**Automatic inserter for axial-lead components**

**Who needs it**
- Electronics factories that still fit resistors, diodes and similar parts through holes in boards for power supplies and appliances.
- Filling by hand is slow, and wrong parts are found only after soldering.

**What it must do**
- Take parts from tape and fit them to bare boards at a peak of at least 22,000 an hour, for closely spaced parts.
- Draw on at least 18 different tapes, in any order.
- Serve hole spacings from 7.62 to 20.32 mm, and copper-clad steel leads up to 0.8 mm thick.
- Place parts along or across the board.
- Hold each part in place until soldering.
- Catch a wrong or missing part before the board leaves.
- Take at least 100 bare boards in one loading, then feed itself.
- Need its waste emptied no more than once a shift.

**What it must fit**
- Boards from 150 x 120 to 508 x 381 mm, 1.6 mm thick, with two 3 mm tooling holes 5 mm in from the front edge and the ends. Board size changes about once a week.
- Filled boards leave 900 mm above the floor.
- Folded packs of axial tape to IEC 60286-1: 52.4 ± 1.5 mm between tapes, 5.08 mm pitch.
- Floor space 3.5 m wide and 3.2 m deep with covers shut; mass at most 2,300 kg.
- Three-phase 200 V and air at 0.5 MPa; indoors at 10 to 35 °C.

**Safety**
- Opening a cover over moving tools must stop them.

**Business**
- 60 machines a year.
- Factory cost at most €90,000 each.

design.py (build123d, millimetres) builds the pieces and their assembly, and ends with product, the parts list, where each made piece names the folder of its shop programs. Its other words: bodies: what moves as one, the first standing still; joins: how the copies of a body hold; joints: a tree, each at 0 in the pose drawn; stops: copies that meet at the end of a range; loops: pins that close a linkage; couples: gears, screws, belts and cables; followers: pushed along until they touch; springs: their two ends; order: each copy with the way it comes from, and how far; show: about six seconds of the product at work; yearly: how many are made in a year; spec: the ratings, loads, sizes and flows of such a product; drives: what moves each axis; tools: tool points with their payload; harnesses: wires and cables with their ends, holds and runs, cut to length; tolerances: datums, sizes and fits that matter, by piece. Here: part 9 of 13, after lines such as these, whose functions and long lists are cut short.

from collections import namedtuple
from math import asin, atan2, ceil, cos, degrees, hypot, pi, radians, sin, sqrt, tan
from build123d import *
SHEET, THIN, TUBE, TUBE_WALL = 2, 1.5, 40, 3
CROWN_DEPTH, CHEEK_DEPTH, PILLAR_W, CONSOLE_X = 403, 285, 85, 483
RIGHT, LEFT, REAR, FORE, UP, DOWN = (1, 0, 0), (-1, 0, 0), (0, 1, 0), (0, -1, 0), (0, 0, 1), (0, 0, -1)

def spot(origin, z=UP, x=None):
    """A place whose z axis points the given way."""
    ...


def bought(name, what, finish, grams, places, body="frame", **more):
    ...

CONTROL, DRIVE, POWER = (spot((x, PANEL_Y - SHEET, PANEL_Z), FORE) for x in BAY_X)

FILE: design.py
bought("IO track", "snap track for 3 inch boards, 300 long", "grey plastic", 75, [CONTROL * Pos(30, -130, 0), spot((CONSOLE_X + SHEET, -500, 1300), RIGHT, DOWN)], material="PVC")
